**Background**

We make automation equipment and sell through dealers to small assembly shops. Their customers load trays, insert parts and pack by hand at benches, and ask for a four-axis SCARA robot arm that stands on the bench and works around itself. It will be driven by our existing controller. We expect to sell 1,200 a year.

**Goals**

- Payload 5 kg, gripper included, up to 150 mm across.
- Reach 850 mm from the shoulder axis, and work as near to it as 330 mm; shoulder swing at least 120° to each side.
- Vertical stroke 320 mm, with the tool end coming down to within 25 mm of the table.
- Tool speed at least 4 m/s across the table, 1 m/s vertically, and three turns a second.
- Press parts in with 150 N, at any reach.
- Repeatability ±0.03 mm across the table.

**Constraints**

- Bolts to the table with four M12 on a 200 mm square; foot within 270 mm square. Connectors may overhang one side.
- Nothing higher than 1,000 mm above the table, where cell roofs begin.
- Mass at most 40 kg, so that two people can set it up.
- Existing grippers clamp on a round end of 20 mm diameter, 30 mm long, with a 14 mm passage for their hoses.
- The controller supplies 200 V AC to motors of 1,000 W in all. Grippers need 15 signal wires and three air lines at 5.9 bar on the arm, with one gripper valve fitted.
- With power off, the load must not sink, and no single short circuit may release it.
- An arm that overruns at full speed must be caught within 15° of its range. Repair afterwards is acceptable.
- Dry indoor workshops, 5 to 40 °C, two shifts.
- A dealer's technician must be able to change any cable on site.
- Build cost at most €4,500 without the controller.

---

**Thirty microns at the end of 850 mm**

Repeatability picks the gearing. 0.03 mm at 850 mm is 35 µrad, about 7 arc-seconds. One arc-minute of backlash in a planetary gearbox would already be 0.25 mm, so shoulder and elbow get strain wave sets at 80:1. Encoders on the outputs would help further, but they would add two precision parts to a €4,500 arm. I rely on the motors' absolute encoders and leave the result to a test.

The links are 500 and 350 mm. With the elbow folded 145°, the tool stands √(500² + 350² − 2 × 500 × 350 × cos 35°) = 293 mm from the shoulder, inside the 330 asked. The centre lines are then only 35° apart, and two arms some 120 mm wide in one plane would overlap for about the first 200 mm. The outer arm therefore rides above the inner one. Hung below, its upright motors would run into the inner arm.

I weigh putting all motors in the column, with belts through the arms. With the arm straight, the elbow motor (0.9 kg at 0.5 m) and the two tool motors (1.15 kg each at 0.60 and 0.69 m) add 1.2 kg m² at the shoulder. I estimate the whole at 11 kg m² with payload and rotor. A tenth less inertia does not pay for long, springy belts through two joints, so each motor sits at its work.

The shoulder has a 400 W motor: 1.27 N m × 80 × 0.75 = 76 N m rated, 229 at three times that. On 11 kg m² this gives 21 rad/s², and full speed in 0.19 s. The elbow has 200 W: 38 and 115 N m, against about 1.2 kg m² by estimate. The gear sets are rated 118 and 63 N m, and their order names the peaks as well. At 3,000 rpm both joints turn 225°/s, or 3.93 rad/s, so the tool moves at 3.93 × (0.85 + 0.35) = 4.7 m/s.

Each of the two turns on one crossed roller bearing. The arm's weight and payload tilt the shoulder with about 134 N m, by estimated masses. On a 125 mm roller circle that is 2 × 134 / 0.125 = 2.1 kN, where the 100 × 150 × 20 bearing is rated 50.9 kN. The 70 × 100 × 13 elbow bearing is rated 27.7 kN, and the 150 N push puts 2 × 150 × 0.35 / 0.085 = 1.2 kN on it.

The 150 N push decides the inner arm's section. With the elbow square it twists the beam with 150 × 0.35 = 52.5 N m. A closed box about 135 × 48 mm on its mid-walls, 5 mm thick, has a torsion constant of 4 × 6,480² × 5 / 366 = 2.3 million mm⁴. Over the 356 mm between the bosses it twists 0.3 mrad, or 0.11 mm at the tool, a little more with the floor's three core windows. An open channel of the same walls would have under a hundredth of that torsion constant.

Neither horizontal joint needs a brake against gravity, but both need stops. Under the inner arm, a soft steel tongue with urethane pads meets one of two M8 bolts 1° past ±135°. Arm and rotor carry ½ × 11 × 3.93² = 85 J. I estimate that the tongue, 30 mm wide at its root, yields at 7.8 to 12.5 kN. At the lower force, 91 mm from the axis, it brakes with 710 N m. Against a shoulder motor that still pulls 229, it stops the arm within 85 / (710 − 229) = 0.18 rad, or 10° more once the 3 mm pads are crushed, which takes another 2°. It is then replaced. A 24 mm root would yield at 5 kN and let the arm run on for 22°, past the 15° allowed. At the upper force the stop bolt takes 12.5 kN, and each of the tongue's two screws 12.1. These M8 are of grade 12.9, and shear at about 0.6 × 1,200 × 36.6 = 26 kN. The elbow meets a urethane-sleeved pin about 2° past its range.

**One shaft that lifts and turns**

A separate slide would have to carry the turning motor up and down: 1.15 kg on top of the shaft's own 0.9 kg or so. I choose a hollow 20 mm ball screw spline with two driven nuts. Its end is the gripper's seat, and its 14 mm bore passes the hoses. Between the two buffers and the nuts it has 324 mm, which is the stroke and 2 mm at each end. The column's height puts the tool end between 7 and 327 mm above the table.

Lift and rotation share one type of 200 W motor with a brake. Under a closed cover I limit both to three quarters of their torque, 0.48 N m. For the lift, a 44 to 55 tooth belt and 20 mm lead give 2π × 0.6 / 0.02 × 0.8 = 151 N, and 450 N at peak; shaft and payload weigh 58 N. At 1.1 m/s the motor runs 4,125 rpm, above its rated 3,000 but under its limit of 5,000.

Rotation needs about 12.6:1. In one stage from a 19-tooth, 3 mm pulley, the large one would be 229 mm across, far wider than the arm. Two stages, 19 to 80 and 15 to 45, fit inside it. They give 0.48 × 12.6 × 0.9 = 5.4 N m. A 5 kg disc 150 mm across has 0.014 kg m², and needs 3.5 N m to reach 25 rad/s in 0.1 s.

The shaft would sink by turning either nut, so both motors need brakes. The lift brake holds 2π × 0.8 / 0.02 = 250 N. The rotation brake holds 8 N m, where the load asks 0.2.

**Three castings and a removable harness**

At 1,200 a year, base, inner arm and outer frame are gravity die cast in A356 aluminium. Pressure dies cost more and would not suit the sand core that hollows the inner arm; sand moulds would leave more to mill. The castings carry draft and 1.5 mm of stock on the main machined faces. Hubs and flanges are turned from 6061, with the seats that must run true cut in one chucking. Motor plates and the upper nut's carrier are milled, supports are cut and bent from sheet, and the cover is moulded ABS. Motors, gears, bearings, the screw spline, belts and pulleys are bought.

The outer frame is an open tray, so that the belts can be fitted and seen from above. Slots slacken each belt. Cam screws tension the two rotation belts, and the lift belt is set with a gauge.

Wiring through the joints would need larger, hollow gears. The cost aim rules these out. Instead, one 42 mm conduit arches from the connector plate to a swivel above the elbow, with motor, encoder, brake, earth and user leads and three air tubes. The inner arm holds no wire. Every lead in the conduit ends in a plug or a ring terminal, so that the harness is made on the bench and changed as a unit. The brakes have a lead of their own, and the stop circuit switches both its poles.

The shoulder drive is built on its top flange and lowered into the column. Inner arm, elbow and outer frame follow. Then come the lower nut, the countershaft with both its belts, the two motors, and the shaft with the upper nut. Support and harness go on next, then the cover, and the connector plate last. A slot in the cover passes the swivel's elbow, and a hatch that stays on the frame closes it, so the cover lifts off with the harness in place.

**Against the brief**

The tests called for in this list must be passed, and the controller must do all that the list asks of it, before the model below is released.

- Reach 850 mm, inner radius 293 mm, shoulder ±135°, stroke 320 mm, tool end down to 7 mm: met by the joints' ranges. Whether the folded outer arm clears the conduit behind the column is to be tested.
- Payload 5 kg: met by the joints' drives and bearings; the shaft's sideways bending low in its stroke, and heat over two shifts, are to be tested.
- Speeds 4.7 m/s, 1.1 m/s and almost 4 turns a second: met by gearing. Lift torque above rated motor speed is to be tested.
- Push 150 N: met for short presses, which may draw on the 450 N peak. Held continuously, 151 N at an assumed efficiency of 0.8 is too thin a margin to promise before a test.
- Repeatability: to be tested.
- Foot 242 mm square on the given bolts: met.
- Height 875 mm at the tube's cap: met there. The conduit's arch with the arm swung fully back is to be tested, and so is the loop of the gripper's hoses above the cap, which gains 320 mm of hose as the shaft rises.
- Mass: estimated 31 to 34 kg without cables, to be weighed.
- Gripper end 20 mm across and 30 mm long, valve, and 400 + 3 × 200 = 1,000 W of motors: met. The hoses leave the shaft's tube through a hole in its cap, which is 14 mm wide like the shaft's bore; a 10 mm hole would hold back hoses that the bore passes.
- Signal wires and air lines: met with the valve in use. It takes two wires, and 15-pin sockets would leave the gripper 13. The user sockets therefore have 26 pins in the same shell, with 17 wires between them, and the valve's lead and the gripper's share one plug. The valve's air branches off the white line at a Y connector, whose other port serves the gripper.
- Holding without power: met by the two brakes; one that fails would let the load sink, so the controller tests each against its motor at the start of every shift.
- Single shorts: met in the brakes' lead if the controller switches both poles, and in the release button's lead if it frees the brakes only when both of the button's contacts change. With one contact, a short would act as a press and free the load for up to ten seconds. The button therefore has a second, opposite contact on its own wire.
- Overrun: about 13° at the shoulder by estimate, even with its motor still pulling 229 N m, to be tested; the elbow's stop at full speed also.
- Dry workshops at 5 to 40 °C: to be tested. The arm is not sealed against splashes.
- Cable change: met for the leads that end in plugs or ring terminals. It stays open for the shoulder motor's lead and the incoming earth lead, which are crimped into the power connector: each needs a plug there, or a spare with its contacts already on and a tool to release the old ones. One bad wire in the conduit means a whole new harness. The conduit has little spare, 765 mm where the straight arm needs an estimated 700.
- Cost: not costed; the parts list must be priced against the €4,500 before release. Motor encoders only, one motor type for two axes, the outside conduit and aluminium castings serve it.

design.py (build123d, millimetres) builds the pieces and their assembly, and ends with product, the parts list, where each made piece names the folder of its shop programs. Its other words: bodies: what moves as one, the first standing still; joins: how the copies of a body hold; joints: a tree, each at 0 in the pose drawn; couples: gears, screws, belts and cables; cables: drawn only; order: each copy with the way it comes from, and how far; show: about six seconds of the product at work; stands: false if it is held, hung or bolted down; mounted: what a wall, door or bench holds; carries: the load of its use; yearly: how many are made in a year; spec: the ratings, loads, sizes and flows of such a product; drives: what moves each axis; tools: tool points with their payload; unit: two parts of one bought reducer or screw; tolerances: datums, sizes and fits that matter, by piece. Part 1 of 5:

FILE: design.py
"""Four-axis SCARA robot: 850 mm reach, 320 mm stroke, 5 kg payload."""

import math
from collections import namedtuple
from functools import cache
from types import SimpleNamespace as Sizes

from build123d import *


# ---------------------------------------------------------------- axes and pose
INNER_LINK, OUTER_LINK = 500, 350
J1_LIMIT, J2_LIMIT, J4_LIMIT, STROKE = 135, 145, 360, 320
J1_POSE, J2_POSE, J3_POSE = -100, -120, 44  # from straight ahead (+y); from stretched; below the top of the stroke
SWIVEL_HEADING, SWIVEL_LIMIT = 150, 175  # the way the conduit leaves the elbow joint; its swing to each side of the tail

# ---------------------------------------------------------------- shop sizes
PITCH = {3: 0.5, 4: 0.7, 5: 0.8, 6: 1, 8: 1.25}
TAP_DRILL = {3: 2.5, 4: 3.3, 5: 4.2, 6: 5, 8: 6.8}
CLEAR = {3: 3.4, 4: 4.5, 5: 5.5, 6: 6.6, 8: 9}
THIN, SHEET, PANEL, PLATE, THICK, HEAVY = 1.52, 1.9, 2.28, 3.04, 4.76, 7.94  # sheet gauges 16, 14, 13 and 11, and 3/16 and 5/16 inch plate
STOCK, DRAFT, CORE_DRAFT = 1.5, 1.5, 2  # on castings
PLAY, WIDE_PLAY = 0.02, 0.1  # off the radius of a pilot in a bored and in a milled seat
CLOSE = 0.005  # off the radius of the pilots that centre a strain wave gear; they and their seats are finished to gauges, and a tight one goes in with its seat warmed
DOWEL_D, DOWEL_L, TIGHT = 5, 12, 0.02  # TIGHT: off the diameter of a press seat
DOWEL_SLIP = 5.03  # the reamer for a dowel's free end, where a close pilot or a second dowel locates the same piece
CORD, GROOVE_W, GROOVE_DEPTH = 1.5, 1.984, 1.15  # O-rings and their face grooves
FLAT_WASHERS = {4: (4.3, 9, 0.8), 5: (5.3, 10, 1), 6: (6.4, 12, 1.6)}  # ISO 7089: bore, outside, thickness
SPRING_WASHERS = {3: (3.1, 6.2, 0.8), 4: (4.1, 7.6, 0.9)}  # DIN 127 B, pressed flat
WASHER_T = FLAT_WASHERS[4][2]
LUG_T, LUG_L, LUG_BARREL = 1.6, 14, 4.2  # ring terminals
UP = (Align.CENTER, Align.CENTER, Align.MIN)
DOWN = (Align.CENTER, Align.CENTER, Align.MAX)

# A pattern of holes that enter the face at height "face" and run up (way 1) or down (way -1).
# kind: "drill" (size: diameter), "tap" (blind), "nut" (tapped through), "dowel" (reamed, blind), "sunk" (counterbored for that screw)
Holes = namedtuple("Holes", "kind size at face way depth")
COUNTERBORE = {4: (8, 4.5), 5: (9, 5.2), 6: (11, 6.5)}


def polar(radius, angle):
    return radius * math.cos(math.radians(angle)), radius * math.sin(math.radians(angle))


def circle_of(radius, count, start=0):
    return [polar(radius, start + 360 * k / count) for k in range(count)]


def both_sides(*points):
    return [(x, side * y) for x, y in points for side in (1, -1)]


def shifted(points, dx):
    return [(x + dx, y) for x, y in points]


# ---------------------------------------------------------------- base
FOOT, FOOT_T, FOOT_R = 242, 20, 20
FOOT_HOLES, FOOT_HOLE_D, FOOT_SEAT_D, FOOT_SEAT_DEPTH = both_sides((100, 100), (-100, 100)), 16, 28, 2.5  # M12 bolts on a 200 mm square
COLUMN_R, COLUMN_H, COLUMN_DRAFT, COLUMN_COVE = 100, 308, 1, 3
COLUMN_WALL, COLUMN_DECK, COLUMN_BORE = 10, 22, 170
FACE_Y, FACE_W, FACE_TOP, FACE_COVE = 113, 113, 302, 6  # the flat-sided boss that carries the connector plate
FACE_RIM, FACE_GAP, FACE_STOCK = 1, 0.5, 0.4  # the plate lies in a recess so deep, with this gap all round
WINDOW_W, WINDOW_LOW, WINDOW_HIGH, WINDOW_R = 94, 34, 284, 4
BOTTOM_COVER_D, BOTTOM_RECESS = 222, 4.5
BOTTOM_SCREWS = circle_of(104, 4, 45)
FLANGE_SCREWS, FLANGE_DOWEL = circle_of(92, 6, 30), [polar(92, 120)]
STOP_R, STOP_SPARE = 91, (0, 180, 225, 315)  # spare holes narrow the J1 range
J1_STOPS = [polar(STOP_R, angle) for angle in (237.5, 302.5)]

# connector plate: x across, y above the floor
PANEL_W, PANEL_LOW, PANEL_HIGH, PANEL_CORNER = 106, 23, 299, 1.5
PANEL_SCREWS = [(side * 47.5, y) for y in (30, 292) for side in (1, -1)]
BASE_ELBOW_Z, BASE_ELBOW_Y, BASE_ELBOW_TOP, BASE_ELBOW_BEND, ELBOW_FLANGE_T = 259, 160, 332, 30, 6
ELBOW_SCREWS = both_sides((36.5, 16), (-36.5, 16))
CONDUIT_D, CONDUIT_BORE, SOCKET_D = 42, 37, 53
POWER_AT, POWER_HOLE, POWER_SCREWS = (-27, 72), 31.5, both_sides((13.5, 13.5), (-13.5, 13.5))
HARNESS_SOCKET, J1_PINS, EARTH_PIN = (0, 3.5), (-5, -9.5), (5, -9.5)  # on the power connector's back
SIGNAL_AT, SIGNAL_CUT, SIGNAL_SCREWS = (-35.5, 148), (9, 52), both_sides((0, 57.9 / 2))  # half-pitch D, 68 pins
USER_AT, DSUB_SHELL, DSUB_SCREWS = (2, 106), (25, 8), [(16.65, 0), (-16.65, 0)]  # D-sub shell size A, 26 pins in high density
DSUB_BACK, DSUB_CUT, DSUB_SLOPE = (27.5, 10.7), (28.8, 11.4), 80  # its rear shell, and the standard's D-shaped cut-out
BASE_AIR, BASE_AIR_SMALL, RESET_AT, RESET_SCREW = [(7, 79), (30, 79)], (30, 58), (18, 203), (31, 204)
AIR_THREAD, SMALL_THREAD, LAMP_THREAD = 14, 12, 16
EARTH_Z, EARTH_BAR = 41, (90, 9)
EARTH_SCREWS = [(10 * k, 0) for k in range(-4, 5)]
EARTH_STUDS = EARTH_SCREWS[2:7:2]  # one each for the supply, the outer arm and the column, with a spanner's room between them
BOARD_Z, BOARD_SIZE, BOARD_T, BOARD_GAP, BOARD_NOTCH = 155, (88, 122), 1.6, 25, (40, 26)
BOARD_SCREWS = both_sides((40, 56.5), (-40, 56.5))
CELL_AT, CELL_PEG, CELL_PEGS = (-13, -37), 2.64, [(-23.24, 6), (23.24, -6)]  # Keystone 2460 AA holder
BOARD_PLUGS = {"J1 encoder": (22, 24), "J2 encoder": (22, 12), "J3 encoder": (22, 0), "J4 encoder": (22, -12), "brake": (-6, 24), "lamp": (-6, 12)}

# ---------------------------------------------------------------- J1 and J2 drives
# strain wave cup sets 32-80 and 25-80; drop: from the circular spline's seat to the output face
# the cups' screws hold 430 and 200 N m by friction, against peaks of 229 and 115
# each wave generator floats on an Oldham coupling, with which the motor's shaft may run out 0.05; the cup may stand 0.025 off centre, and the turned pilots that centre both are held to IT6
GEAR_RATIO = 80
J1_GEAR = Sizes(od=110, width=14, screws=circle_of(50, 12), screw=5, pitch_d=81.28, drop=23.8, boss=52, boss_t=7, bore=26, cup_screws=circle_of(20, 8), cup_screw=8, hub=31.4, hub_h=6.2, shaft=14)
J2_GEAR = Sizes(od=85, width=10, screws=circle_of(37.5, 12), screw=4, pitch_d=63.5, drop=21.8, boss=40, boss_t=5.5, bore=20, cup_screws=circle_of(15, 8), cup_screw=6, hub=25.1, hub_h=5.2, shaft=11)
J1_BEARING, J2_BEARING = (100, 150, 20), (70, 100, 13)  # crossed rollers: bore, outside, width
SHIM = 0.2  # one against each ring of these bearings, picked so that the ring is nipped by 0.02 when the joint faces meet
GRIP_T, GRIP_PILOT, HUB_SHOULDER = 3, 4, 4  # a grip ring is the washer of a cup's screws, and no wider than the cup's boss, so that the diaphragm flexes freely
WAVE_FLOOR = 4  # the floor of a coupling hub's bore, which an end screw draws against the motor's shaft
COUPLING = Sizes(wall=2.5, gap=0.2, ring=3, dog=(5, 2.5), web=2, keeper=(2, 1.2))  # the hub's sleeve and the gap round it; the ring and the dogs in its notches; the lip under the plug
# servo motors with 60 mm flanges and tapped shaft ends; J3 and J4 share the one with a brake
MOTOR_FRAME = Sizes(square=60, pilot=50, pilot_h=3, screws=circle_of(35, 4, 45), screw=5, ear=6.5, encoder=24, shaft_l=30, flat_from=12, end_thread=10)
J1_MOTOR = Sizes(length=122, shaft=14, end_screw=5, sockets=("power", "encoder"))
J2_MOTOR = Sizes(length=90, shaft=11, end_screw=4, sockets=("power", "encoder"))
BRAKE_MOTOR = Sizes(length=97, shaft=11, end_screw=4, sockets=("two-pole", "encoder", "power"))
SOCKET_PITCH, SOCKET_OUT, SOCKET_Z, PLUG_L = 15, 6.5, 36, 12  # the row of sockets on a motor's side
# none of them enters another's socket, and each passes the swivel post, both elbows and the hole in the connector plate
PLUG_NOSES = {"power": (8, 10), "encoder": (5, 12), "two-pole": (8.5, 9), "harness": (16, 17), "user": (18, 5), "button": (4, 6)}
ROUND_PLUGS = ("two-pole", "harness")
SHAFT_FLAT, SET_ANGLES, SET_SCREW_L = 0.5, (45, -45), 6

FLANGE_T, FLANGE_PILOT, FLANGE_LIP, J1_LIP_R = 20, 10, 5, 68
Z_FLANGE = COLUMN_H - FLANGE_PILOT
Z_FLANGE_TOP = COLUMN_H + FLANGE_T
Z_J1_BEARING = Z_FLANGE_TOP - FLANGE_LIP - J1_BEARING[2]
HOUSING_WEB, HOUSING_SKIRT, HOUSING_R = 12, 22, 70
Z_J1_SPLINE = Z_FLANGE - HOUSING_WEB
Z_HOUSING = Z_J1_SPLINE - HOUSING_SKIRT
J1_FLANGE_T, J1_FLANGE_SPIGOT, SEAL = 12, 2, (14, 24, 6)
Z_J1_MOTOR = Z_HOUSING - J1_FLANGE_T
Z_J1_HUB, J1_HUB_H, J1_SHOULDER_R = Z_J1_BEARING - HUB_SHOULDER, 32, 56
Z_J1_CUP = Z_J1_SPLINE + J1_GEAR.drop
HOUSING_SCREWS, J1_FLANGE_SCREWS = circle_of(80, 8, 22.5), circle_of(64, 6)
J1_HUB_SCREWS, J1_HUB_DOWEL = circle_of(40, 8), [polar(40, 22.5)]
J1_FLANGE_RING, J1_HUB_RING, J2_FLANGE_RING, J2_HUB_RING, J2_MOTOR_RING = 115, 60, 89, 36, 53  # O-ring bores
COLUMN_EARTH = [polar(50, -25)]
J1_SHAFT_END = Z_J1_SPLINE - Z_J1_MOTOR - MOTOR_FRAME.shaft_l

Z_RING, RING_R, RING_T, RING_LIP, J2_LIP_R = 405, 63, 9, 3, 45
Z_FRAME = Z_RING + RING_T
Z_J2_BEARING = Z_RING + RING_LIP
Z_J2_HUB, J2_SHOULDER_R = Z_J2_BEARING - 6, 39.5
Z_J2_CUP = Z_J2_BEARING + J2_BEARING[2] + HUB_SHOULDER
Z_J2_SPLINE = Z_J2_CUP + J2_GEAR.drop
FRAME_H = 50
Z_SEAM = Z_FRAME + FRAME_H
J2_FLANGE_R, J2_FLANGE_T, J2_FLANGE_SPIGOT = 55, 10, 2.5
Z_J2_MOTOR = Z_SEAM + J2_FLANGE_T
J2_SHAFT_END = Z_J2_MOTOR - MOTOR_FRAME.shaft_l - Z_J2_SPLINE
RING_SCREWS, J2_FLANGE_CIRCLE = circle_of(56, 8, 22.5), circle_of(50.5, 6)
J2_FLANGE_SCREWS = J2_FLANGE_CIRCLE[1:3] + J2_FLANGE_CIRCLE[4:]
J2_KEEPER_SCREWS = J2_FLANGE_CIRCLE[::3]  # hold the motor's flange while the conduit's support is off
J2_HUB_SCREWS, J2_HUB_DOWEL = circle_of(27, 8), [polar(27, 22.5)]

# ---------------------------------------------------------------- inner arm; heights from the beam's underside
Z_BEAM = 338
SHOULDER_R, SHOULDER_LOW, SHOULDER_TOP = 80.5, -8, 61
ELBOW_R, ELBOW_LOW, ELBOW_TOP = 64, -13.5, 66
BEAM_HALF, BEAM_EDGE, BEAM_ROOF = (79, 62), 49, 57
RIB_HALF, RIB_TOP = (22, 15), 60
BEAM_WALL, CORE_WINDOWS, CORE_WINDOW_D, CORE_PRINT = 5, (118, 250, 375), 40, 25  # the beam is a closed box, with windows in its floor for the sand core
SHOULDER_WELL_R, SHOULDER_WEB, CAP_SEAT_R, CAP_SEAT_DEPTH = 71, 14, 73, 13
ELBOW_WELL_R, ELBOW_WEB, ELBOW_COVER_R, ELBOW_COVER_SCREWS = 48, 10, 63, circle_of(55.5, 4, 45)
J1_RECESS, J2_RECESS = Z_J1_HUB + J1_HUB_H - Z_BEAM, Z_J2_HUB - Z_BEAM
J1_SPIGOT, J2_SPIGOT = Z_J1_BEARING + J1_BEARING[2] + SHIM - Z_BEAM, Z_J2_BEARING - SHIM - Z_BEAM
BUFFER, BUFFER_SEAT_D, STOP_LUG_D = (12.5, 24, 8), 22, 26  # the J2 stop: a urethane sleeve, stretched over the head of an M8 screw
J2_STOP_R, J2_BUFFER_Z = 78, ELBOW_TOP
# The J1 stop is a mild steel tongue under the beam, which meets a stop bolt 1 degree past the range. Its urethane pads take a slow bump.
TONGUE = Sizes(tip=82, nose=17, neck=30, root=6, bar_x=166, bar=(28, 112), corner=8, pad=(20, 7, 3))
TONGUE_Z, TONGUE_SCREWS, TONGUE_SEAT_D, TONGUE_BOSS_H = -0.5, both_sides((TONGUE.bar_x, 45)), 22, 18
VENT_D, VENT_Z = 5, -9
CAP_R, CAP_T, CAP_CROWN = 78.5, 2.2, 5
CAP_BEAD, CAP_PLAY, CAP_GROOVE = 0.5, 0.15, (1, 2.5)  # the beads snap into a groove so deep and wide at the floor of the seat
CAP_FINGER = Sizes(count=4, width=12, length=12.5, root=1.8, tip=1.2, catch=40, lead=25)  # slopes from the axis: 50 N push the cap on, 90 N pull it off
CAP_NOTCH = (16, 2)  # takes a blade under the cap's rim

# ---------------------------------------------------------------- belts
# tooth: half of a belt tooth, along the belt and below its land; depth, tip: of the pulleys' grooves, whose flanks fit the tooth without play, and the radius at their mouths
GT3 = Sizes(pitch=3, back=0.8, land=0.381, tooth=[(0.45, 1.1), (0.85, 0.6), (0.95, 0)], depth=1.25, tip=0.25)
GT5 = Sizes(pitch=5, back=1.17, land=0.572, tooth=[(0.7, 1.9), (1.35, 1.1), (1.55, 0)], depth=2.1, tip=0.45)
BELT_PLAY, PULLEY_FLANGE, FLANGE_RISE, PULLEY_LEAD, PULLEY_HUB, PULLEY_HUB_D = 1, 1, 1.7, 1.5, 10, 22  # the lead is a cone on the end that enters a belt
TOPPING = 0.1  # what the hob takes off a blank's rim


def belt_drive(form, width, small, large, teeth):
    """A two-pulley drive, with the centre distance that a belt of so many teeth gives."""
    r1, r2 = (n * form.pitch / (2 * math.pi) for n in (small, large))
    centres = teeth * form.pitch / 2
    for _ in range(30):
        lean = math.asin((r2 - r1) / centres)
        centres = (teeth * form.pitch - r1 * (math.pi - 2 * lean) - r2 * (math.pi + 2 * lean)) / (2 * math.cos(lean))
    return Sizes(form=form, width=width, face=width + BELT_PLAY, small=small, large=large, teeth=teeth, r1=r1, r2=r2, lean=lean, centres=centres)


# the motors' limited peak of 1.44 N m pulls 69, 159 and 508 N before any loss, and they may pull 180, 240 and 700; six teeth or more are in mesh
LIFT_BELT, FIRST_BELT, SECOND_BELT = belt_drive(GT3, 9, 44, 55, 159), belt_drive(GT3, 12, 19, 80, 148), belt_drive(GT5, 25, 15, 45, 73)
X_J3_MOTOR = OUTER_LINK - LIFT_BELT.centres
X_COUNTER = OUTER_LINK - SECOND_BELT.centres
X_J4_MOTOR = X_COUNTER - FIRST_BELT.centres

# ---------------------------------------------------------------- ball screw spline 20 x 20 and its stops
SHAFT_D, SHAFT_BORE, SHAFT_L, LEAD, Z_TIP, TOOL_END = 20, 14, 540, 20, 283, 30
TRACK_R, TRACK_DEPTH, TRACKS = 1.6, 0.9, (30, 150, 270)
NUT_D, NUT_FLANGE_D, NUT_FLANGE_T, NUT_CORE_D, NUT_SCREWS, NUT_THREAD = 56, 72, 6, 43.5, circle_of(32, 6, 30), 9
# nose: from the outer ring to the pulley's face; pulley, web, hollow: that pulley's length, the web that its screws hold, and the room for their heads
SPLINE_NUT = Sizes(length=63, ring=25, nose=8, screws=circle_of(18, 6), pulley=28, web=9, hollow=54)
SCREW_NUT = Sizes(length=48, ring=21, nose=9, screws=circle_of(15.5, 4, 45), pulley=17.5, web=6.5, hollow=42)
NUT_PILOT = 5.5  # so far each pulley reaches over its nut's ground nose, which centres it
STOP_COLLAR = Sizes(d=40, h=14, screw=4, screw_l=12, screw_x=14.5, seat=4, seat_d=7.5)
TOP_COLLAR = Sizes(d=34, h=10, screw=3, screw_l=10, screw_x=13.5, seat=3.5, seat_d=6)  # runs 3 clear of the cover's chimney and the tube's cap
SHAFT_CLIP = Sizes(groove=19, slot=1.3, t=1.2, lug=4, back=2.6, hole=2, gap=3.6)  # DIN 471, 20 x 1.2; backs the top collar
COLLAR_SLIT, BUMPER_T, COLLAR_HEADING, COLLAR_MARK_D, COLLAR_MARK_ANGLE = 1.5, 5, 100, 3, -45
SHAFT_CLIP_Z = SHAFT_L - 4
Z_SPLINE_NUT = Z_FRAME - NUT_FLANGE_T
Z_SPLINE_PULLEY = Z_SPLINE_NUT + SPLINE_NUT.ring + SPLINE_NUT.nose

# ---------------------------------------------------------------- drives in the outer arm
# how far the slots let each unit slide forward, which slackens its belt, and back
J3_SLOT, J4_SLOT, COUNTER_SLOT = (2, 2), (6, 2), (4, 1.5)
# a cam screw in a notch on each side draws the countershaft's housing and the J4 motor's plate back: 0.5 N m on each of the housing's gives the second belt its 500 N,
# and 0.2 N m on each of the plate's gives the first belt its 200 N; the lift belt is drawn to 90 N with a gauge (each figure is the pull on the shafts)
CAM = Sizes(screw=4, length=10, head=7, throw=1, notch=11.113)
J4_CAMS, COUNTER_CAMS = both_sides((0, 43)), both_sides((-18, 44))
# the screw nut's carrier is a horseshoe that stands on the seam all round the nose; its foot also centres the cover
CARRIER_H, CARRIER_ROOF, CARRIER_FOOT, CARRIER_INSET = 38, 12, 7, 3.3
CARRIER_R, CARRIER_REAR, CARRIER_HALF, CARRIER_CORNER, CARRIER_TUNNEL = 37, -64, 33, 3, 58
CARRIER_SCREWS, CARRIER_DOWELS = both_sides((-30, 39.5), (-58, 39.5)), both_sides((-44, 39.5))
Z_SCREW_NUT = Z_SEAM + CARRIER_H + NUT_FLANGE_T
Z_SCREW_PULLEY = Z_SCREW_NUT - SCREW_NUT.ring - SCREW_NUT.nose
Z_LIFT_BELT = Z_SCREW_PULLEY + NUT_PILOT - PULLEY_FLANGE - LIFT_BELT.face / 2
# the J3 motor's plate has legs and feet in one piece with it, which lead the motor's heat into the frame
J3_PLATE, J3_PLATE_H, J3_PLATE_T, J3_LEG, J3_FOOT_HALF, J3_FOOT_END = (64, 70), 28.5, 8, 5, 48, 19
J3_PLATE_SCREWS = both_sides((-24, 42.5), (12, 42.5))
Z_J3_MOTOR = Z_SEAM + J3_PLATE_H
# the J4 motor's plate lies on two ledges, which lead its heat into the frame
Z_J4_PLATE, J4_PLATE, J4_PLATE_T, J4_CORNER, J4_PLATE_SCREWS = Z_FRAME + 34, (64, 96), 8, 5, both_sides((20, 43), (-20, 43))
LEDGE_L, LEDGE_Y, LEDGE_SEAT_Y, LEDGE_SEAT_W = 55, 36.5, 40.7, 15.875
Z_J4_MOTOR = Z_J4_PLATE + J4_PLATE_T
COUNTER_BEARING, COUNTER_SPACERS, COUNTER_HEAD_D, COUNTER_HEAD_H, COUNTER_PILOT = (10, 22, 6), (4, 12), 31, 5, 3.5
COUNTER_FLANGE = both_sides((-36, 48.5), (36, 45))  # its corners; it narrows as the cover does
COUNTER_FLANGE_T, COUNTER_CORNER, COUNTER_BODY_D, COUNTER_HIGH, COUNTER_LIP, COUNTER_BORE = 5, 3, 30, 30, 3, 19
CIRCLIP = Sizes(groove=23, slot=1.1, t=1, lug=4.2, back=2.5, hole=2, gap=5.1)  # DIN 472, 22 x 1
CIRCLIP_Z = COUNTER_LIP + 2 * COUNTER_BEARING[2] + COUNTER_SPACERS[1]
COUNTER_SCREWS = both_sides((-28, 43), (30.5, 40.5))
Z_COUNTER_BEARING = Z_SEAM + COUNTER_LIP
Z_SECOND_BELT = Z_COUNTER_BEARING - COUNTER_SPACERS[0] - PULLEY_FLANGE - SECOND_BELT.face / 2
Z_PINION = Z_SECOND_BELT - SECOND_BELT.face / 2 - PULLEY_FLANGE
Z_WHEEL = Z_PINION - COUNTER_HEAD_H  # where the wheel's web is screwed to the countershaft's head
WHEEL_WEB, WHEEL_TOP, WHEEL_RIM_R, WHEEL_SCREWS = 4, 5.5, 33, circle_of(11, 4, 45)
Z_FIRST_BELT = Z_WHEEL + WHEEL_TOP - FIRST_BELT.face / 2
Z_END_WASHER, END_WASHER = Z_SEAM + CIRCLIP_Z + COUNTER_SPACERS[0], (5.3, 15, 1.2)
COUNTER_L = Z_END_WASHER - 0.5 - Z_WHEEL
KEY_W, KEY_L, KEY_Z, KEY_DEPTH, KEYWAY_R = 3, 22, 20, 1.8, 6.4  # DIN 6885 A, in the steel pinion

# ---------------------------------------------------------------- outer arm frame; heights from its underside
HEEL_R, NOSE_R = 62, 46
TAIL_L, TAIL_HALF, TAIL_R, TAIL_LOW = 96, 44, 25, 6
FRAME_WALL, FRAME_FLOOR, GEAR_BOSS_R, CUP_ROOM_R, BOSS_R, NOSE_PAD_X, NOSE_PAD_H, TAIL_FLOOR = 6, 6, 58, 33, 5, 294, 16, 19
LUGS, LUG_R, LUG_H, LUG_FLOOR, LUG_BOSS_H = both_sides((51, 66), (284, 55.5)), 6.5, 9, 3, 20
HATCH_LUG, LUG_WALL = (10, -68), 2
J2_STOPS, STOP_BOSS_R, STOP_BOSS_H, FRAME_EARTH = both_sides(polar(J2_STOP_R, 19)), 10, 22, [(146, -44)]
GUARD_SCREWS, GUARD_R, GUARD_H, GUARD_EAR = both_sides((-42, 18)), 40, 42, 2.5
BAND_R, BAND_X, BAND_END, BAND_TOP, BAND_BEND = 45, -84, -44, 55, 2
BAND_TAB, BAND_TAB_Y, BAND_SCREWS = (-82, -52), 32.5, both_sides((-57, 37), (-76, 37))
BRACKET_X, BRACKET_W, BRACKET_Y, BRACKET_FOOT, BRACKET_H, BRACKET_BEND = 150, 40, -60, -18, 150, 5
BRACKET_SCREWS, VALVE_SCREWS, VALVE, VALVE_Z = [(-10, -28), (10, -28)], [(0, -16), (0, 16)], (30, 72, 22), 122

# ---------------------------------------------------------------- cover; heights from the seam
COVER_H, COVER_WALL, COVER_EDGE, COVER_DRAFT = 131, 2.5, 10, 4
CROWN_X, CROWN_R = 215, 410  # where the top starts to fall, and its radius
TAIL_H, TAIL_EDGE, TAIL_LEAN = 114, 14, 24
TUBE_D, TUBE_WALL, TUBE_SEAT, TUBE_SPIGOT, TUBE_L, TUBE_HOLE = 50, 2, 122, 12, 282, (3, 7)
TUBE_CAP_R, TUBE_CAP_H = 27, 7
TUBE_PLUG_L, TUBE_PLUG_SQUEEZE = 16, 0.5
Z_TOP = Z_SEAM + COVER_H
LAMP_AT = (139, 0)
USER_PLATE_X, USER_PLATE, USER_CORNER, USER_SCREWS = 88, (72, 70), 4, both_sides((-31, 29), (31, 29))
COVER_WINDOW = [(-30, 23.5), (-24.5, 23.5), (-24.5, 33), (24, 33), (24, 28.5), (28.5, 19)]  # half of it; the user plate lies under it, and the four screws stand on its ears
COVER_GAP = 0.75  # round the swivel, over which the cover lifts
# The cover lifts right off, with the harness in place: a slot in its far side passes the swivel's elbow, and a hatch that stays on the frame closes the slot.
HATCH = Sizes(heading=-80, width=58, draft=1, gap=0.2, lap=5, lip=1.5)
ARM_AIR, ARM_AIR_WHITE, ARM_AIR_SMALL, RELEASE_AT, ARM_DSUB_AT = (-4, 21), (-4, -21), (17, 21), (17, -21), (-21, 0)
USER_WINDOW = [(-28, -22), (-15, -22), (-15, -32), (19, -32), (26.5, -24), (26.5, 24), (19, 32), (-15, 32), (-15, 22), (-28, 22)]

# conduit support
Z_USER = Z_TOP - COVER_WALL - THIN
SUPPORT_H = Z_USER - PLATE - Z_J2_MOTOR
SUPPORT_HALF, SUPPORT_L, SUPPORT_FOOT, SUPPORT_HEAD, SUPPORT_BEND, SUPPORT_BORE = 35, 61, 49, 11, 3, 34
DECK_X, DECK_HALF, DECK_NECK = (36, 126), 37, 30
USER_HEEL_R = 40  # the user plate runs back under the swivel's post, and its round end carries the cover and the hatch there

# swivel
Z_POST, POST_FOOT_R, POST_FOOT_H, POST_BORE, POST_SCREWS = Z_TOP - COVER_WALL, 30, 7, 33, circle_of(25, 4, 45)
SWIVEL_BEARING, SWIVEL_SEAT, SWIVEL_SPACER, SNAP_RING = (40, 52, 7), 40.01, 5, (39, 1.5)  # the seat is k5
SWIVEL_COLLAR_H, SWIVEL_COLLAR_RIM, SWIVEL_SET_Z, SWIVEL_SET_ANGLE = 11.5, 8.5, 4.5, 60
Z_SWIVEL = Z_POST + POST_FOOT_H + SWIVEL_COLLAR_H
SWIVEL_R, SWIVEL_NECK_R, SWIVEL_H, SWIVEL_SCREW_ANGLE = 35, 29.5, 45, 160
KEEPER_SEAT = (7.5, 4.2)  # the keeper screw is sunk, so that the cover passes it
SWIVEL_STACK = 2 * SWIVEL_BEARING[2] + SWIVEL_SPACER
ELBOW_THREAD, ELBOW_PITCH, ELBOW_THREAD_L = 50, 1.5, 12  # M50 x 1.5 conduit thread
TOP_ELBOW_H, TOP_ELBOW_BEND, TOP_ELBOW_L = 52, 45, 94
BUSH_L, BUSH_FLANGE, BUSH_SQUEEZE, BASE_BUSH_ANGLE = 6, (40, 3), 0.4, 41  # grips each cable and tube at both ends of the conduit
# what runs in the conduit: diameter, and place in the swivel's bush
STRANDS = {"J2 power": (5.5, -11, 4), "J2 encoder": (5.5, -11, -4), "J3 power": (5.5, 9, 7.5), "J3 encoder": (5.5, 9, -7.5), "J4 power": (5.5, 3, -3.5), "J4 encoder": (5.5, 3, 3.5), "user wires": (6, -3.5, 0),
           "black air": (6, 2, 12), "white air": (6, 2, -12), "small air": (4, -5.5, 10.5), "brake": (4, -5.5, -10.5), "lamp": (4, 13, 2.2), "earth": (4, 13, -2.2)}

# ---------------------------------------------------------------- turned sections: (radius, height[, chamfer])
TOP_FLANGE = [(J1_BEARING[1] / 2, 0, 0.5), (COLUMN_BORE / 2 - WIDE_PLAY, 0, 0.5), (COLUMN_BORE / 2 - WIDE_PLAY, FLANGE_PILOT), (COLUMN_R, FLANGE_PILOT, 0.5), (COLUMN_R, FLANGE_PILOT + FLANGE_T, 1),
              (J1_LIP_R, FLANGE_PILOT + FLANGE_T, 0.5), (J1_LIP_R, FLANGE_PILOT + FLANGE_T - FLANGE_LIP), (J1_BEARING[1] / 2, FLANGE_PILOT + FLANGE_T - FLANGE_LIP)]
GEAR_HOUSING = [(J1_GEAR.od / 2, 0, 0.5), (HOUSING_R, 0, 0.5), (HOUSING_R, HOUSING_SKIRT), (COLUMN_BORE / 2 - 0.5, HOUSING_SKIRT, 0.5), (COLUMN_BORE / 2 - 0.5, Z_FLANGE - Z_HOUSING, 0.5),
                (J1_BEARING[1] / 2 - CLOSE, Z_FLANGE - Z_HOUSING), (J1_BEARING[1] / 2 - CLOSE, Z_J1_BEARING - SHIM - Z_HOUSING, 0.5), (J1_LIP_R, Z_J1_BEARING - SHIM - Z_HOUSING), (J1_LIP_R, Z_FLANGE - Z_HOUSING),
                (41.5, Z_FLANGE - Z_HOUSING, 0.5), (41.5, HOUSING_SKIRT, 0.5), (J1_GEAR.od / 2, HOUSING_SKIRT)]
J1_MOTOR_FLANGE = [(MOTOR_FRAME.pilot / 2, 0, 0.5), (HOUSING_R, 0, 0.5), (HOUSING_R, J1_FLANGE_T, 0.5), (J1_GEAR.od / 2 - CLOSE, J1_FLANGE_T), (J1_GEAR.od / 2 - CLOSE, J1_FLANGE_T + J1_FLANGE_SPIGOT, 0.5),
                   (18, J1_FLANGE_T + J1_FLANGE_SPIGOT), (18, J1_FLANGE_T), (SEAL[1] / 2, J1_FLANGE_T, 0.5), (SEAL[1] / 2, J1_FLANGE_T - SEAL[2]), (9, J1_FLANGE_T - SEAL[2]),
                   (9, MOTOR_FRAME.pilot_h + 0.5), (MOTOR_FRAME.pilot / 2, MOTOR_FRAME.pilot_h + 0.5)]
J1_HUB = [(42, 0, 0.5), (J1_SHOULDER_R, 0, 0.5), (J1_SHOULDER_R, HUB_SHOULDER), (J1_BEARING[0] / 2 - CLOSE / 2, HUB_SHOULDER), (J1_BEARING[0] / 2 - CLOSE / 2, J1_HUB_H, 0.5),
          (J1_GEAR.bore / 2, J1_HUB_H, 0.5), (J1_GEAR.bore / 2, Z_J1_CUP - Z_J1_HUB, 0.5), (42, Z_J1_CUP - Z_J1_HUB)]
J2_HUB_H = Z_J2_CUP - Z_J2_HUB
J2_HUB = [(J2_GEAR.bore / 2, 0, 0.5), (J2_BEARING[0] / 2 - CLOSE / 2, 0, 0.5), (J2_BEARING[0] / 2 - CLOSE / 2, J2_HUB_H - HUB_SHOULDER), (J2_SHOULDER_R, J2_HUB_H - HUB_SHOULDER),
          (J2_SHOULDER_R, J2_HUB_H, 0.5), (J2_GEAR.bore / 2, J2_HUB_H, 0.5)]
J2_RING = [(J2_LIP_R, 0, 0.5), (RING_R, 0, 0.5), (RING_R, RING_T, 0.5), (J2_BEARING[1] / 2, RING_T, 0.5), (J2_BEARING[1] / 2, RING_LIP), (J2_LIP_R, RING_LIP)]
J2_FLANGE_H = J2_FLANGE_SPIGOT + J2_FLANGE_T
J2_MOTOR_FLANGE = [(MOTOR_FRAME.pilot / 2, 0, 0.5), (J2_GEAR.od / 2 - CLOSE, 0, 0.5), (J2_GEAR.od / 2 - CLOSE, J2_FLANGE_SPIGOT), (J2_FLANGE_R, J2_FLANGE_SPIGOT, 0.5), (J2_FLANGE_R, J2_FLANGE_H, 0.5),
                   (MOTOR_FRAME.pilot / 2, J2_FLANGE_H, 0.5)]
COUNTERSHAFT = [(0, -COUNTER_PILOT), (COUNTER_BEARING[0] / 2, -COUNTER_PILOT, 0.5), (COUNTER_BEARING[0] / 2, 0), (COUNTER_HEAD_D / 2, 0, 0.3), (COUNTER_HEAD_D / 2, COUNTER_HEAD_H, 0.3),
                (COUNTER_BEARING[0] / 2, COUNTER_HEAD_H), (COUNTER_BEARING[0] / 2, COUNTER_L, 0.5), (0, COUNTER_L)]
POST_GROOVE = Z_SWIVEL + SWIVEL_STACK - Z_POST
POST_H = POST_GROOVE + 4.5
# the post's skirt, as wide as the housing, lies flush in the cover, so that the cover lifts over both
SWIVEL_POST = [(BUSH_FLANGE[0] / 2 + 0.2, 0, 0.3), (SWIVEL_R, 0, 0.5), (SWIVEL_R, COVER_WALL, 0.3), (POST_FOOT_R, COVER_WALL), (POST_FOOT_R, POST_FOOT_H, 0.5), (SWIVEL_SEAT / 2, POST_FOOT_H),
               (SWIVEL_SEAT / 2, POST_H, 0.5), (POST_BORE / 2, POST_H, 1), (POST_BORE / 2, BUSH_FLANGE[1], 0.5), (BUSH_FLANGE[0] / 2 + 0.2, BUSH_FLANGE[1])]
SWIVEL_COLLAR = [(SWIVEL_BEARING[0] / 2 + 0.05, 0, 0.5), (SWIVEL_NECK_R, 0, 0.5), (SWIVEL_NECK_R, SWIVEL_COLLAR_RIM, 0.5), (21.8, SWIVEL_COLLAR_RIM), (21.8, SWIVEL_COLLAR_H), (SWIVEL_BEARING[0] / 2 + 0.05, SWIVEL_COLLAR_H, 0.3)]
SWIVEL_HOUSING = [(SWIVEL_BEARING[1] / 2, 0, 0.5), (SWIVEL_R, 0, 1), (SWIVEL_R, 17), (SWIVEL_NECK_R, 23), (SWIVEL_NECK_R, SWIVEL_H, 1), ((ELBOW_THREAD - ELBOW_PITCH) / 2, SWIVEL_H, 1),
                  ((ELBOW_THREAD - ELBOW_PITCH) / 2, SWIVEL_STACK), (SWIVEL_BEARING[1] / 2, SWIVEL_STACK)]


def grip_ring_section(gear):
    top = GRIP_T + gear.boss_t + GRIP_PILOT
    return [(0, 0), (gear.boss / 2, 0, 0.5), (gear.boss / 2, GRIP_T, 0.5), (gear.bore / 2 - CLOSE / 2, GRIP_T), (gear.bore / 2 - CLOSE / 2, top, 0.5), (0, top)]


def collar_section(collar):
    return [(SHAFT_D / 2, 0, 0.5), (collar.d / 2, 0, 0.5), (collar.d / 2, collar.h, 0.5), (SHAFT_D / 2, collar.h, 0.5)]


def tip_radius(form, teeth):
    return teeth * form.pitch / (2 * math.pi) - form.land


def nut_pulley_section(drive, nut):
    """The nut's face is z = 0; the recess below it is the pilot."""
    r, top, bore = tip_radius(drive.form, drive.large) + TOPPING, nut.pulley - NUT_PILOT, SHAFT_D / 2 + 0.5
    return [(bore, 0, 0.3), (NUT_CORE_D / 2, 0), (NUT_CORE_D / 2, -NUT_PILOT, 0.5), (r, -NUT_PILOT), (r, top, PULLEY_LEAD), (nut.hollow / 2, top, 0.3), (nut.hollow / 2, nut.web), (bore, nut.web, 0.3)]


SCREW_PULLEY, SPLINE_PULLEY = nut_pulley_section(LIFT_BELT, SCREW_NUT), nut_pulley_section(SECOND_BELT, SPLINE_NUT)
WHEEL_R, WHEEL_LOW = tip_radius(FIRST_BELT.form, FIRST_BELT.large), WHEEL_TOP - FIRST_BELT.face
WHEEL = [(COUNTER_BEARING[0] / 2, -WHEEL_WEB, 0.3), (WHEEL_RIM_R, -WHEEL_WEB), (WHEEL_RIM_R, WHEEL_LOW), (WHEEL_R + TOPPING, WHEEL_LOW), (WHEEL_R + TOPPING, WHEEL_TOP, 0.5), (WHEEL_RIM_R, WHEEL_TOP, 0.3),
         (WHEEL_RIM_R, 0), (COUNTER_BEARING[0] / 2, 0, 0.5)]

# ---------------------------------------------------------------- hole patterns
BASE_HOLES = [Holes("drill", FOOT_HOLE_D, FOOT_HOLES, 0, 1, FOOT_T), Holes("tap", 4, BOTTOM_SCREWS, BOTTOM_RECESS, 1, 8),
              Holes("tap", 6, FLANGE_SCREWS, COLUMN_H, -1, 13), Holes("dowel", DOWEL_D - TIGHT, FLANGE_DOWEL, COLUMN_H, -1, 6)]
BASE_FACE_HOLES = [Holes("tap", 4, PANEL_SCREWS, FACE_Y, -1, 9)]
TOP_FLANGE_HOLES = [Holes("sunk", 6, FLANGE_SCREWS, FLANGE_PILOT + FLANGE_T, -1, FLANGE_T), Holes("nut", 8, J1_STOPS + [polar(STOP_R, angle) for angle in STOP_SPARE], FLANGE_PILOT + FLANGE_T, -1, FLANGE_T),
                    Holes("tap", 5, HOUSING_SCREWS, 0, 1, 9.5), Holes("dowel", DOWEL_D, FLANGE_DOWEL, FLANGE_PILOT, 1, 7)]
GEAR_HOUSING_HOLES = [Holes("nut", 5, J1_GEAR.screws, HOUSING_SKIRT, 1, HOUSING_WEB), Holes("drill", CLEAR[5], HOUSING_SCREWS, HOUSING_SKIRT, 1, HOUSING_WEB), Holes("tap", 4, J1_FLANGE_SCREWS, 0, 1, 9.5)]
# inside the O-rings the motor flanges' holes are blind, to keep the grease in
J1_MOTOR_FLANGE_HOLES = [Holes("tap", 5, MOTOR_FRAME.screws, 0, 1, 8.7), Holes("tap", 4, COLUMN_EARTH, 0, 1, 7.5), Holes("drill", CLEAR[4], J1_FLANGE_SCREWS, J1_FLANGE_T, -1, J1_FLANGE_T)]
J1_HUB_HOLES = [Holes("tap", 6, J1_HUB_SCREWS, J1_HUB_H, -1, 12.5), Holes("dowel", DOWEL_D - TIGHT, J1_HUB_DOWEL, J1_HUB_H, -1, 6), Holes("tap", J1_GEAR.cup_screw, J1_GEAR.cup_screws, Z_J1_CUP - Z_J1_HUB, 1, 12)]
J2_HUB_HOLES = [Holes("tap", 5, J2_HUB_SCREWS, 0, 1, 11.5), Holes("dowel", DOWEL_D - TIGHT, J2_HUB_DOWEL, 0, 1, 8), Holes("tap", J2_GEAR.cup_screw, J2_GEAR.cup_screws, J2_HUB_H, -1, 9)]
J2_RING_HOLES = [Holes("sunk", 4, RING_SCREWS, 0, 1, RING_T)]
J2_MOTOR_FLANGE_HOLES = [Holes("tap", 5, MOTOR_FRAME.screws, J2_FLANGE_H, -1, 6.8), Holes("drill", CLEAR[4], J2_FLANGE_CIRCLE, J2_FLANGE_SPIGOT, 1, J2_FLANGE_T)]
INNER_ARM_HOLES = [Holes("drill", CLEAR[6], J1_HUB_SCREWS, J1_RECESS, 1, SHOULDER_WEB), Holes("dowel", DOWEL_SLIP, J1_HUB_DOWEL, J1_RECESS, 1, 7),
                   Holes("drill", CLEAR[5], shifted(J2_HUB_SCREWS, INNER_LINK), J2_RECESS, -1, ELBOW_WEB), Holes("dowel", DOWEL_SLIP, shifted(J2_HUB_DOWEL, INNER_LINK), J2_RECESS, -1, 5),
                   Holes("nut", 8, TONGUE_SCREWS, TONGUE_Z, 1, TONGUE_BOSS_H - TONGUE_Z), Holes("tap", 8, [(INNER_LINK - J2_STOP_R, 0)], J2_BUFFER_Z, -1, 22),
                   Holes("tap", 4, shifted(ELBOW_COVER_SCREWS, INNER_LINK), ELBOW_LOW, 1, 8)]
SEAM_SCREWS = shifted(J3_PLATE_SCREWS, X_J3_MOTOR) + shifted(COUNTER_SCREWS + COUNTER_CAMS, X_COUNTER) + shifted(CARRIER_SCREWS, OUTER_LINK) + FRAME_EARTH
SEAM_DOWELS = shifted(CARRIER_DOWELS, OUTER_LINK)
FRAME_HOLES = [Holes("tap", 4, J2_FLANGE_CIRCLE + LUGS + [HATCH_LUG], FRAME_H, -1, 9.5), Holes("tap", 4, SEAM_SCREWS, FRAME_H, -1, 12.5), Holes("dowel", DOWEL_D - TIGHT, SEAM_DOWELS, FRAME_H, -1, 7),
               Holes("tap", 4, J2_GEAR.screws, Z_J2_SPLINE - Z_FRAME, -1, 11.2), Holes("tap", 4, shifted(J4_PLATE_SCREWS + J4_CAMS, X_J4_MOTOR), Z_J4_PLATE - Z_FRAME, -1, 12.5),
               Holes("tap", 4, RING_SCREWS, 0, 1, 9), Holes("nut", 4, shifted(NUT_SCREWS, OUTER_LINK), 0, 1, NOSE_PAD_H), Holes("tap", 8, J2_STOPS, 0, 1, 14),
               Holes("tap", 3, shifted(GUARD_SCREWS, OUTER_LINK), 0, 1, 6.5), Holes("nut", 4, shifted(BRACKET_SCREWS, BRACKET_X), 0, 1, FRAME_FLOOR), Holes("tap", 4, BAND_SCREWS, TAIL_LOW, 1, 7.7)]
CARRIER_HOLES = [Holes("tap", 4, NUT_SCREWS, CARRIER_H, -1, 7.5), Holes("drill", CLEAR[4], CARRIER_SCREWS, 0, 1, CARRIER_FOOT), Holes("dowel", DOWEL_SLIP, CARRIER_DOWELS, 0, 1, CARRIER_FOOT + 0.5)]
SCREW_PULLEY_HOLES, SPLINE_PULLEY_HOLES = ([Holes("drill", CLEAR[5], nut.screws, nut.web, -1, nut.web)] for nut in (SCREW_NUT, SPLINE_NUT))
COUNTERSHAFT_HOLES = [Holes("tap", 5, [(0, 0)], COUNTER_L, -1, 12), Holes("nut", 4, WHEEL_SCREWS, 0, 1, COUNTER_HEAD_H)]
WHEEL_HOLES = [Holes("drill", CLEAR[4], WHEEL_SCREWS, 0, -1, WHEEL_WEB)]
SWIVEL_POST_HOLES = [Holes("nut", 4, POST_SCREWS, 0, 1, POST_FOOT_H)]
J3_PLATE_HOLES = [Holes("nut", MOTOR_FRAME.screw, MOTOR_FRAME.screws, J3_PLATE_H, -1, J3_PLATE_T)]
J4_PLATE_HOLES = [Holes("nut", MOTOR_FRAME.screw, MOTOR_FRAME.screws, J4_PLATE_T, -1, J4_PLATE_T)]
EARTH_BAR_HOLES = [Holes("nut", 3, EARTH_SCREWS, PLATE, -1, PLATE)]


def around(centre, points):
    return [(centre[0] + x, centre[1] + y) for x, y in points]


PANEL_SMALL_SCREWS, PANEL_LOCKS = around(POWER_AT, POWER_SCREWS) + [RESET_SCREW], around(USER_AT, DSUB_SCREWS) + around(SIGNAL_AT, SIGNAL_SCREWS)
BASE_ELBOW_SCREWS = around((0, BASE_ELBOW_Z), ELBOW_SCREWS)
ARM_DSUB_SCREWS = around(ARM_DSUB_AT, [(y, x) for x, y in DSUB_SCREWS])
PANEL_HOLES = [Holes("drill", CLEAR[3], PANEL_SMALL_SCREWS + PANEL_LOCKS, PANEL, -1, PANEL)]
USER_PLATE_HOLES = [Holes("drill", CLEAR[3], ARM_DSUB_SCREWS, THIN, -1, THIN)]
DECK_HOLES = [Holes("nut", 4, shifted(USER_SCREWS, USER_PLATE_X), PLATE, -1, PLATE)]

def grip_ring_holes(gear):
    return [Holes("drill", CLEAR[gear.cup_screw], gear.cup_screws, 0, 1, GRIP_T)]


# ================================================================ features that many pieces share
def corners(section):
    """The corners of a turned section, with its chamfers worked in."""
    points = []
    for k, (r, z, *cut) in enumerate(section):
        for other in (section[k - 1], section[(k + 1) % len(section)]) if cut else ():
            step = cut[0] / math.dist((r, z), other[:2])
            points.append((r + (other[0] - r) * step, z + (other[1] - z) * step))
        if not cut:
            points.append((r, z))
    return points


def turned(section):
    with BuildPart() as part:
        with BuildSketch(Plane.XZ):
            with BuildLine():
                Polyline(*corners(section), close=True)
            make_face()
        revolve(axis=Axis.Z)
    return part.part


def drilled_depth(holes):
    """How deep a blind hole's pilot drill goes at its full diameter."""
    return holes.depth + (3 * PITCH[holes.size] if holes.kind == "tap" else 1.5)


def pilot_drill(holes):
    return TAP_DRILL[holes.size] if holes.kind in ("tap", "nut") else round(holes.size - 0.2, 1)


def hole_tools(table, plane=Plane.XY):
    """What the drills, taps and reamers of a table of holes take away."""
    tools = []
    for holes in table:
        r = (CLEAR[holes.size] if holes.kind == "sunk" else holes.size) / 2
        wall = [(r, 0), (r, holes.depth)]
        if holes.kind in ("tap", "dowel"):
            core, deep = pilot_drill(holes) / 2, drilled_depth(holes)
            wall += [(core, holes.depth), (core, deep), (0, deep + core / math.tan(math.radians(59)))]
        else:
            wall += [(0, holes.depth)]
        if holes.kind == "sunk":
            across, deep = COUNTERBORE[holes.size]
            wall[:1] = [(across / 2, 0), (across / 2, deep), (r, deep)]
        tool = turned([(radius, holes.way * z) for radius, z in [(0, 0), *wall]])
        tools += [plane.location * Pos(x, y, holes.face) * tool for x, y in holes.at]
    return tools


def rod(diameter, low, high, x=0, y=0):
    return Solid.make_cylinder(diameter / 2, high - low, Plane((x, y, low)))


def radial_rod(diameter, inner, outer, z, angle):
    way = Vector(*polar(1, angle))
    return Solid.make_cylinder(diameter / 2, outer - inner, Plane(way * inner + Vector(0, 0, z), z_dir=way))


def drafted(radius, start, end, draft, x=0, y=0):
    """A round boss or core that has this radius at start and narrows toward end."""
    small = radius - abs(end - start) * math.tan(math.radians(draft))
    return Solid.make_cone(radius, small, abs(end - start), Plane((x, y, start), z_dir=(0, 0, end - start)))


def seat(radius, mouth, floor, x=0):
    """A bored seat with a lead-in at its mouth."""
    lead = math.copysign(0.5, floor - mouth)
    return Pos(x, 0, 0) * turned([(0, mouth), (radius + 0.5, mouth), (radius, mouth + lead), (radius, floor), (0, floor)])


def ring_groove(bore, face, way):
    r = (bore + CORD) / 2
    return turned([(r - GROOVE_W / 2, face), (r + GROOVE_W / 2, face), (r + GROOVE_W / 2, face + way * GROOVE_DEPTH), (r - GROOVE_W / 2, face + way * GROOVE_DEPTH)])


def level(sketch, z):
    return Plane.XY.offset(z) * sketch


def arm_plan(inset=0):
    """The outer arm from above: two rounds and their tangents."""
    heel, nose = HEEL_R - inset, NOSE_R - inset
    lean = math.degrees(math.acos((HEEL_R - NOSE_R) / OUTER_LINK))
    (ax, ay), (bx, by) = polar(heel, lean), polar(nose, lean)
    with BuildSketch() as plan:
        with BuildLine():
            ThreePointArc((ax, ay), (-heel, 0), (ax, -ay))
            Line((ax, -ay), (OUTER_LINK + bx, -by))
            ThreePointArc((OUTER_LINK + bx, -by), (OUTER_LINK + nose, 0), (OUTER_LINK + bx, by))
            Line((OUTER_LINK + bx, by), (ax, ay))
        make_face()
    return plan.sketch


def tail_plan(inset=0):
    with BuildSketch() as plan:
        with Locations((-TAIL_L + inset, 0)):
            Rectangle(TAIL_L - inset, 2 * (TAIL_HALF - inset), align=(Align.MIN, Align.CENTER))
        fillet(plan.vertices().group_by(Axis.X)[0], TAIL_R - inset)
    return plan.sketch


def tapered(sketch, start, end, draft):
    """A sketch that stands at height start and narrows toward end."""
    if end > start:
        return extrude(level(sketch, start), amount=end - start, taper=draft, mode=Mode.PRIVATE)
    return tapered(sketch, -start, -end, draft).mirror(Plane.XY)


# ================================================================ base
FACE_PLANE = Plane.XZ  # x across, y up, z toward the connector plate


def window_core():
    """The opening behind the connector plate."""
    with BuildPart() as core:
        with BuildSketch(FACE_PLANE.offset(FOOT / 2 + 1)):
            with Locations((0, (WINDOW_LOW + WINDOW_HIGH) / 2)):
                RectangleRounded(WINDOW_W + 2, WINDOW_HIGH - WINDOW_LOW + 2, WINDOW_R + 1)
        extrude(amount=-52, taper=1)
    return core.part


def column_core():
    """The room inside the column, open at both ends."""
    taper = math.tan(math.radians(COLUMN_DRAFT))
    r, deck, neck = COLUMN_R - COLUMN_WALL, COLUMN_H - COLUMN_DECK, COLUMN_BORE / 2 - STOCK
    return turned([(0, -STOCK), (r + (COLUMN_H + STOCK) * taper, -STOCK), (r + COLUMN_DECK * taper, deck, 3), (neck, deck), (neck - 0.8, COLUMN_H + STOCK), (0, COLUMN_H + STOCK)])


@cache
def base_outside():
    taper = math.tan(math.radians(COLUMN_DRAFT))
    r, grow = COLUMN_R + (COLUMN_H + STOCK - FOOT_T) * taper, (FACE_TOP - FOOT_T) * taper
    with BuildSketch() as boss:
        Rectangle(FACE_W + 2 * grow, FACE_Y + FACE_RIM + FACE_STOCK + grow, align=(Align.CENTER, Align.MAX))
    with BuildPart() as column:
        add(drafted(r, FOOT_T, COLUMN_H + STOCK, COLUMN_DRAFT))
        add(tapered(boss.sketch, FOOT_T, FACE_TOP, COLUMN_DRAFT))
        fillet([edge for edge in column.edges(Select.NEW) if edge.length > COLUMN_H / 2], FACE_COVE)
    with BuildPart() as body:
        with BuildSketch(Plane.XY.offset(-STOCK)):
            RectangleRounded(FOOT, FOOT, FOOT_R)
        extrude(amount=FOOT_T + STOCK, taper=DRAFT)
        fillet(body.edges().group_by(Axis.Z)[-1], 1)
        add(column.part)
        with BuildSketch(Plane.XZ):  # the cove round the column
            with Locations((r, FOOT_T)):
                Rectangle(2 * COLUMN_COVE, COLUMN_COVE, align=(Align.CENTER, Align.MIN))
            with Locations((r + COLUMN_COVE - 0.1, FOOT_T + COLUMN_COVE + 0.02)):
                Circle(COLUMN_COVE, mode=Mode.SUBTRACT)
        revolve(axis=Axis.Z)
        add([drafted(FOOT_SEAT_D / 2, FOOT_T, FOOT_T - FOOT_SEAT_DEPTH, 10, x, y) for x, y in FOOT_HOLES], mode=Mode.SUBTRACT)
    return body.part


@cache
def base_casting():
    with BuildPart() as casting:
        add(base_outside())
        add([column_core(), window_core()], mode=Mode.SUBTRACT)
    return casting.part


def panel_outline(gap=0):
    with BuildSketch() as outline:
        with Locations((0, (PANEL_LOW + PANEL_HIGH) / 2)):
            RectangleRounded(PANEL_W + 2 * gap, PANEL_HIGH - PANEL_LOW + 2 * gap, PANEL_CORNER + gap)
    return outline.sketch


def make_base():
    with BuildPart() as base:
        add(base_casting())
        split(bisect_by=Plane.XY, keep=Keep.TOP)
        split(bisect_by=Plane.XY.offset(COLUMN_H), keep=Keep.BOTTOM)
        with Locations((0, -FACE_Y - FACE_RIM, FOOT_T)):  # the connector plate's face and recess
            Box(FOOT, FOOT, COLUMN_H, align=(Align.CENTER, Align.MAX, Align.MIN), mode=Mode.SUBTRACT)
        extrude(FACE_PLANE.offset(FACE_Y) * panel_outline(FACE_GAP), amount=FACE_RIM, mode=Mode.SUBTRACT)
        add([seat(COLUMN_BORE / 2, COLUMN_H, COLUMN_H - COLUMN_DECK - 0.5), rod(BOTTOM_COVER_D + 2, 0, BOTTOM_RECESS)], mode=Mode.SUBTRACT)
        add(hole_tools(BASE_HOLES) + hole_tools(BASE_FACE_HOLES, FACE_PLANE), mode=Mode.SUBTRACT)
    return base.part


# ================================================================ inner arm
def beam_plan(halves, inset=0):
    with BuildSketch() as plan:
        Polygon((0, inset - halves[0]), (INNER_LINK, inset - halves[1]), (INNER_LINK, halves[1] - inset), (0, halves[0] - inset), align=None)
    return plan.sketch


def cored(radius, mouth, floor, x=0):
    """A round cast well with a filleted floor."""
    well = drafted(radius, mouth, floor, CORE_DRAFT, x)
    return well.fillet(3, [min(well.edges().filter_by(GeomType.CIRCLE), key=lambda edge: edge.radius)])


def beam_section(inset=0):
    """The beam under its shallow roof, or the room that lies so far inside it."""
    half, edge, roof = BEAM_HALF[0], BEAM_EDGE - inset, BEAM_ROOF - inset
    with BuildSketch(Plane.YZ) as section:
        Polygon((-half, inset), (half, inset), (half, edge), (10, roof), (-10, roof), (-half, edge), align=None)
        if inset:
            fillet(section.vertices().group_by(Axis.Y)[-1], 80)
    return section.sketch


@cache
def inner_arm_core():
    """The sand core that hollows the beam; it stands on a print in each window."""
    with BuildSketch() as plan:
        add(beam_plan(BEAM_HALF, BEAM_WALL))
        Circle(SHOULDER_R + 1, mode=Mode.SUBTRACT)
        with Locations((INNER_LINK, 0)):
            Circle(ELBOW_R + 1, mode=Mode.SUBTRACT)
        with Locations((INNER_LINK - ELBOW_R, 0)):  # the boss for the J2 stop pin
            SlotCenterToCenter(26, 30, mode=Mode.SUBTRACT)
        blunt = offset(plan.sketch, -6, mode=Mode.PRIVATE)
    with BuildPart() as core:
        add(tapered(Face(blunt.face().outer_wire().offset_2d(6)), 0, RIB_TOP, DRAFT))
        extrude(beam_section(BEAM_WALL), amount=INNER_LINK, dir=(1, 0, 0), mode=Mode.INTERSECT)
        fillet([edge for edge in core.edges() if edge.bounding_box().min.Z > BEAM_EDGE / 2 and edge.bounding_box().size.Y > 0.01], 3)
        fillet(core.edges().group_by(Axis.Z)[0], 3)
        add([drafted(TONGUE_SEAT_D / 2, 0, TONGUE_BOSS_H, 5, x, y) for x, y in TONGUE_SCREWS], mode=Mode.SUBTRACT)
        add([drafted(CORE_WINDOW_D / 2, BEAM_WALL, -CORE_PRINT, 3, x) for x in CORE_WINDOWS])
    return core.part


def shoulder_well():
    return cored(SHOULDER_WELL_R, SHOULDER_TOP + STOCK, J1_RECESS + SHOULDER_WEB + STOCK)
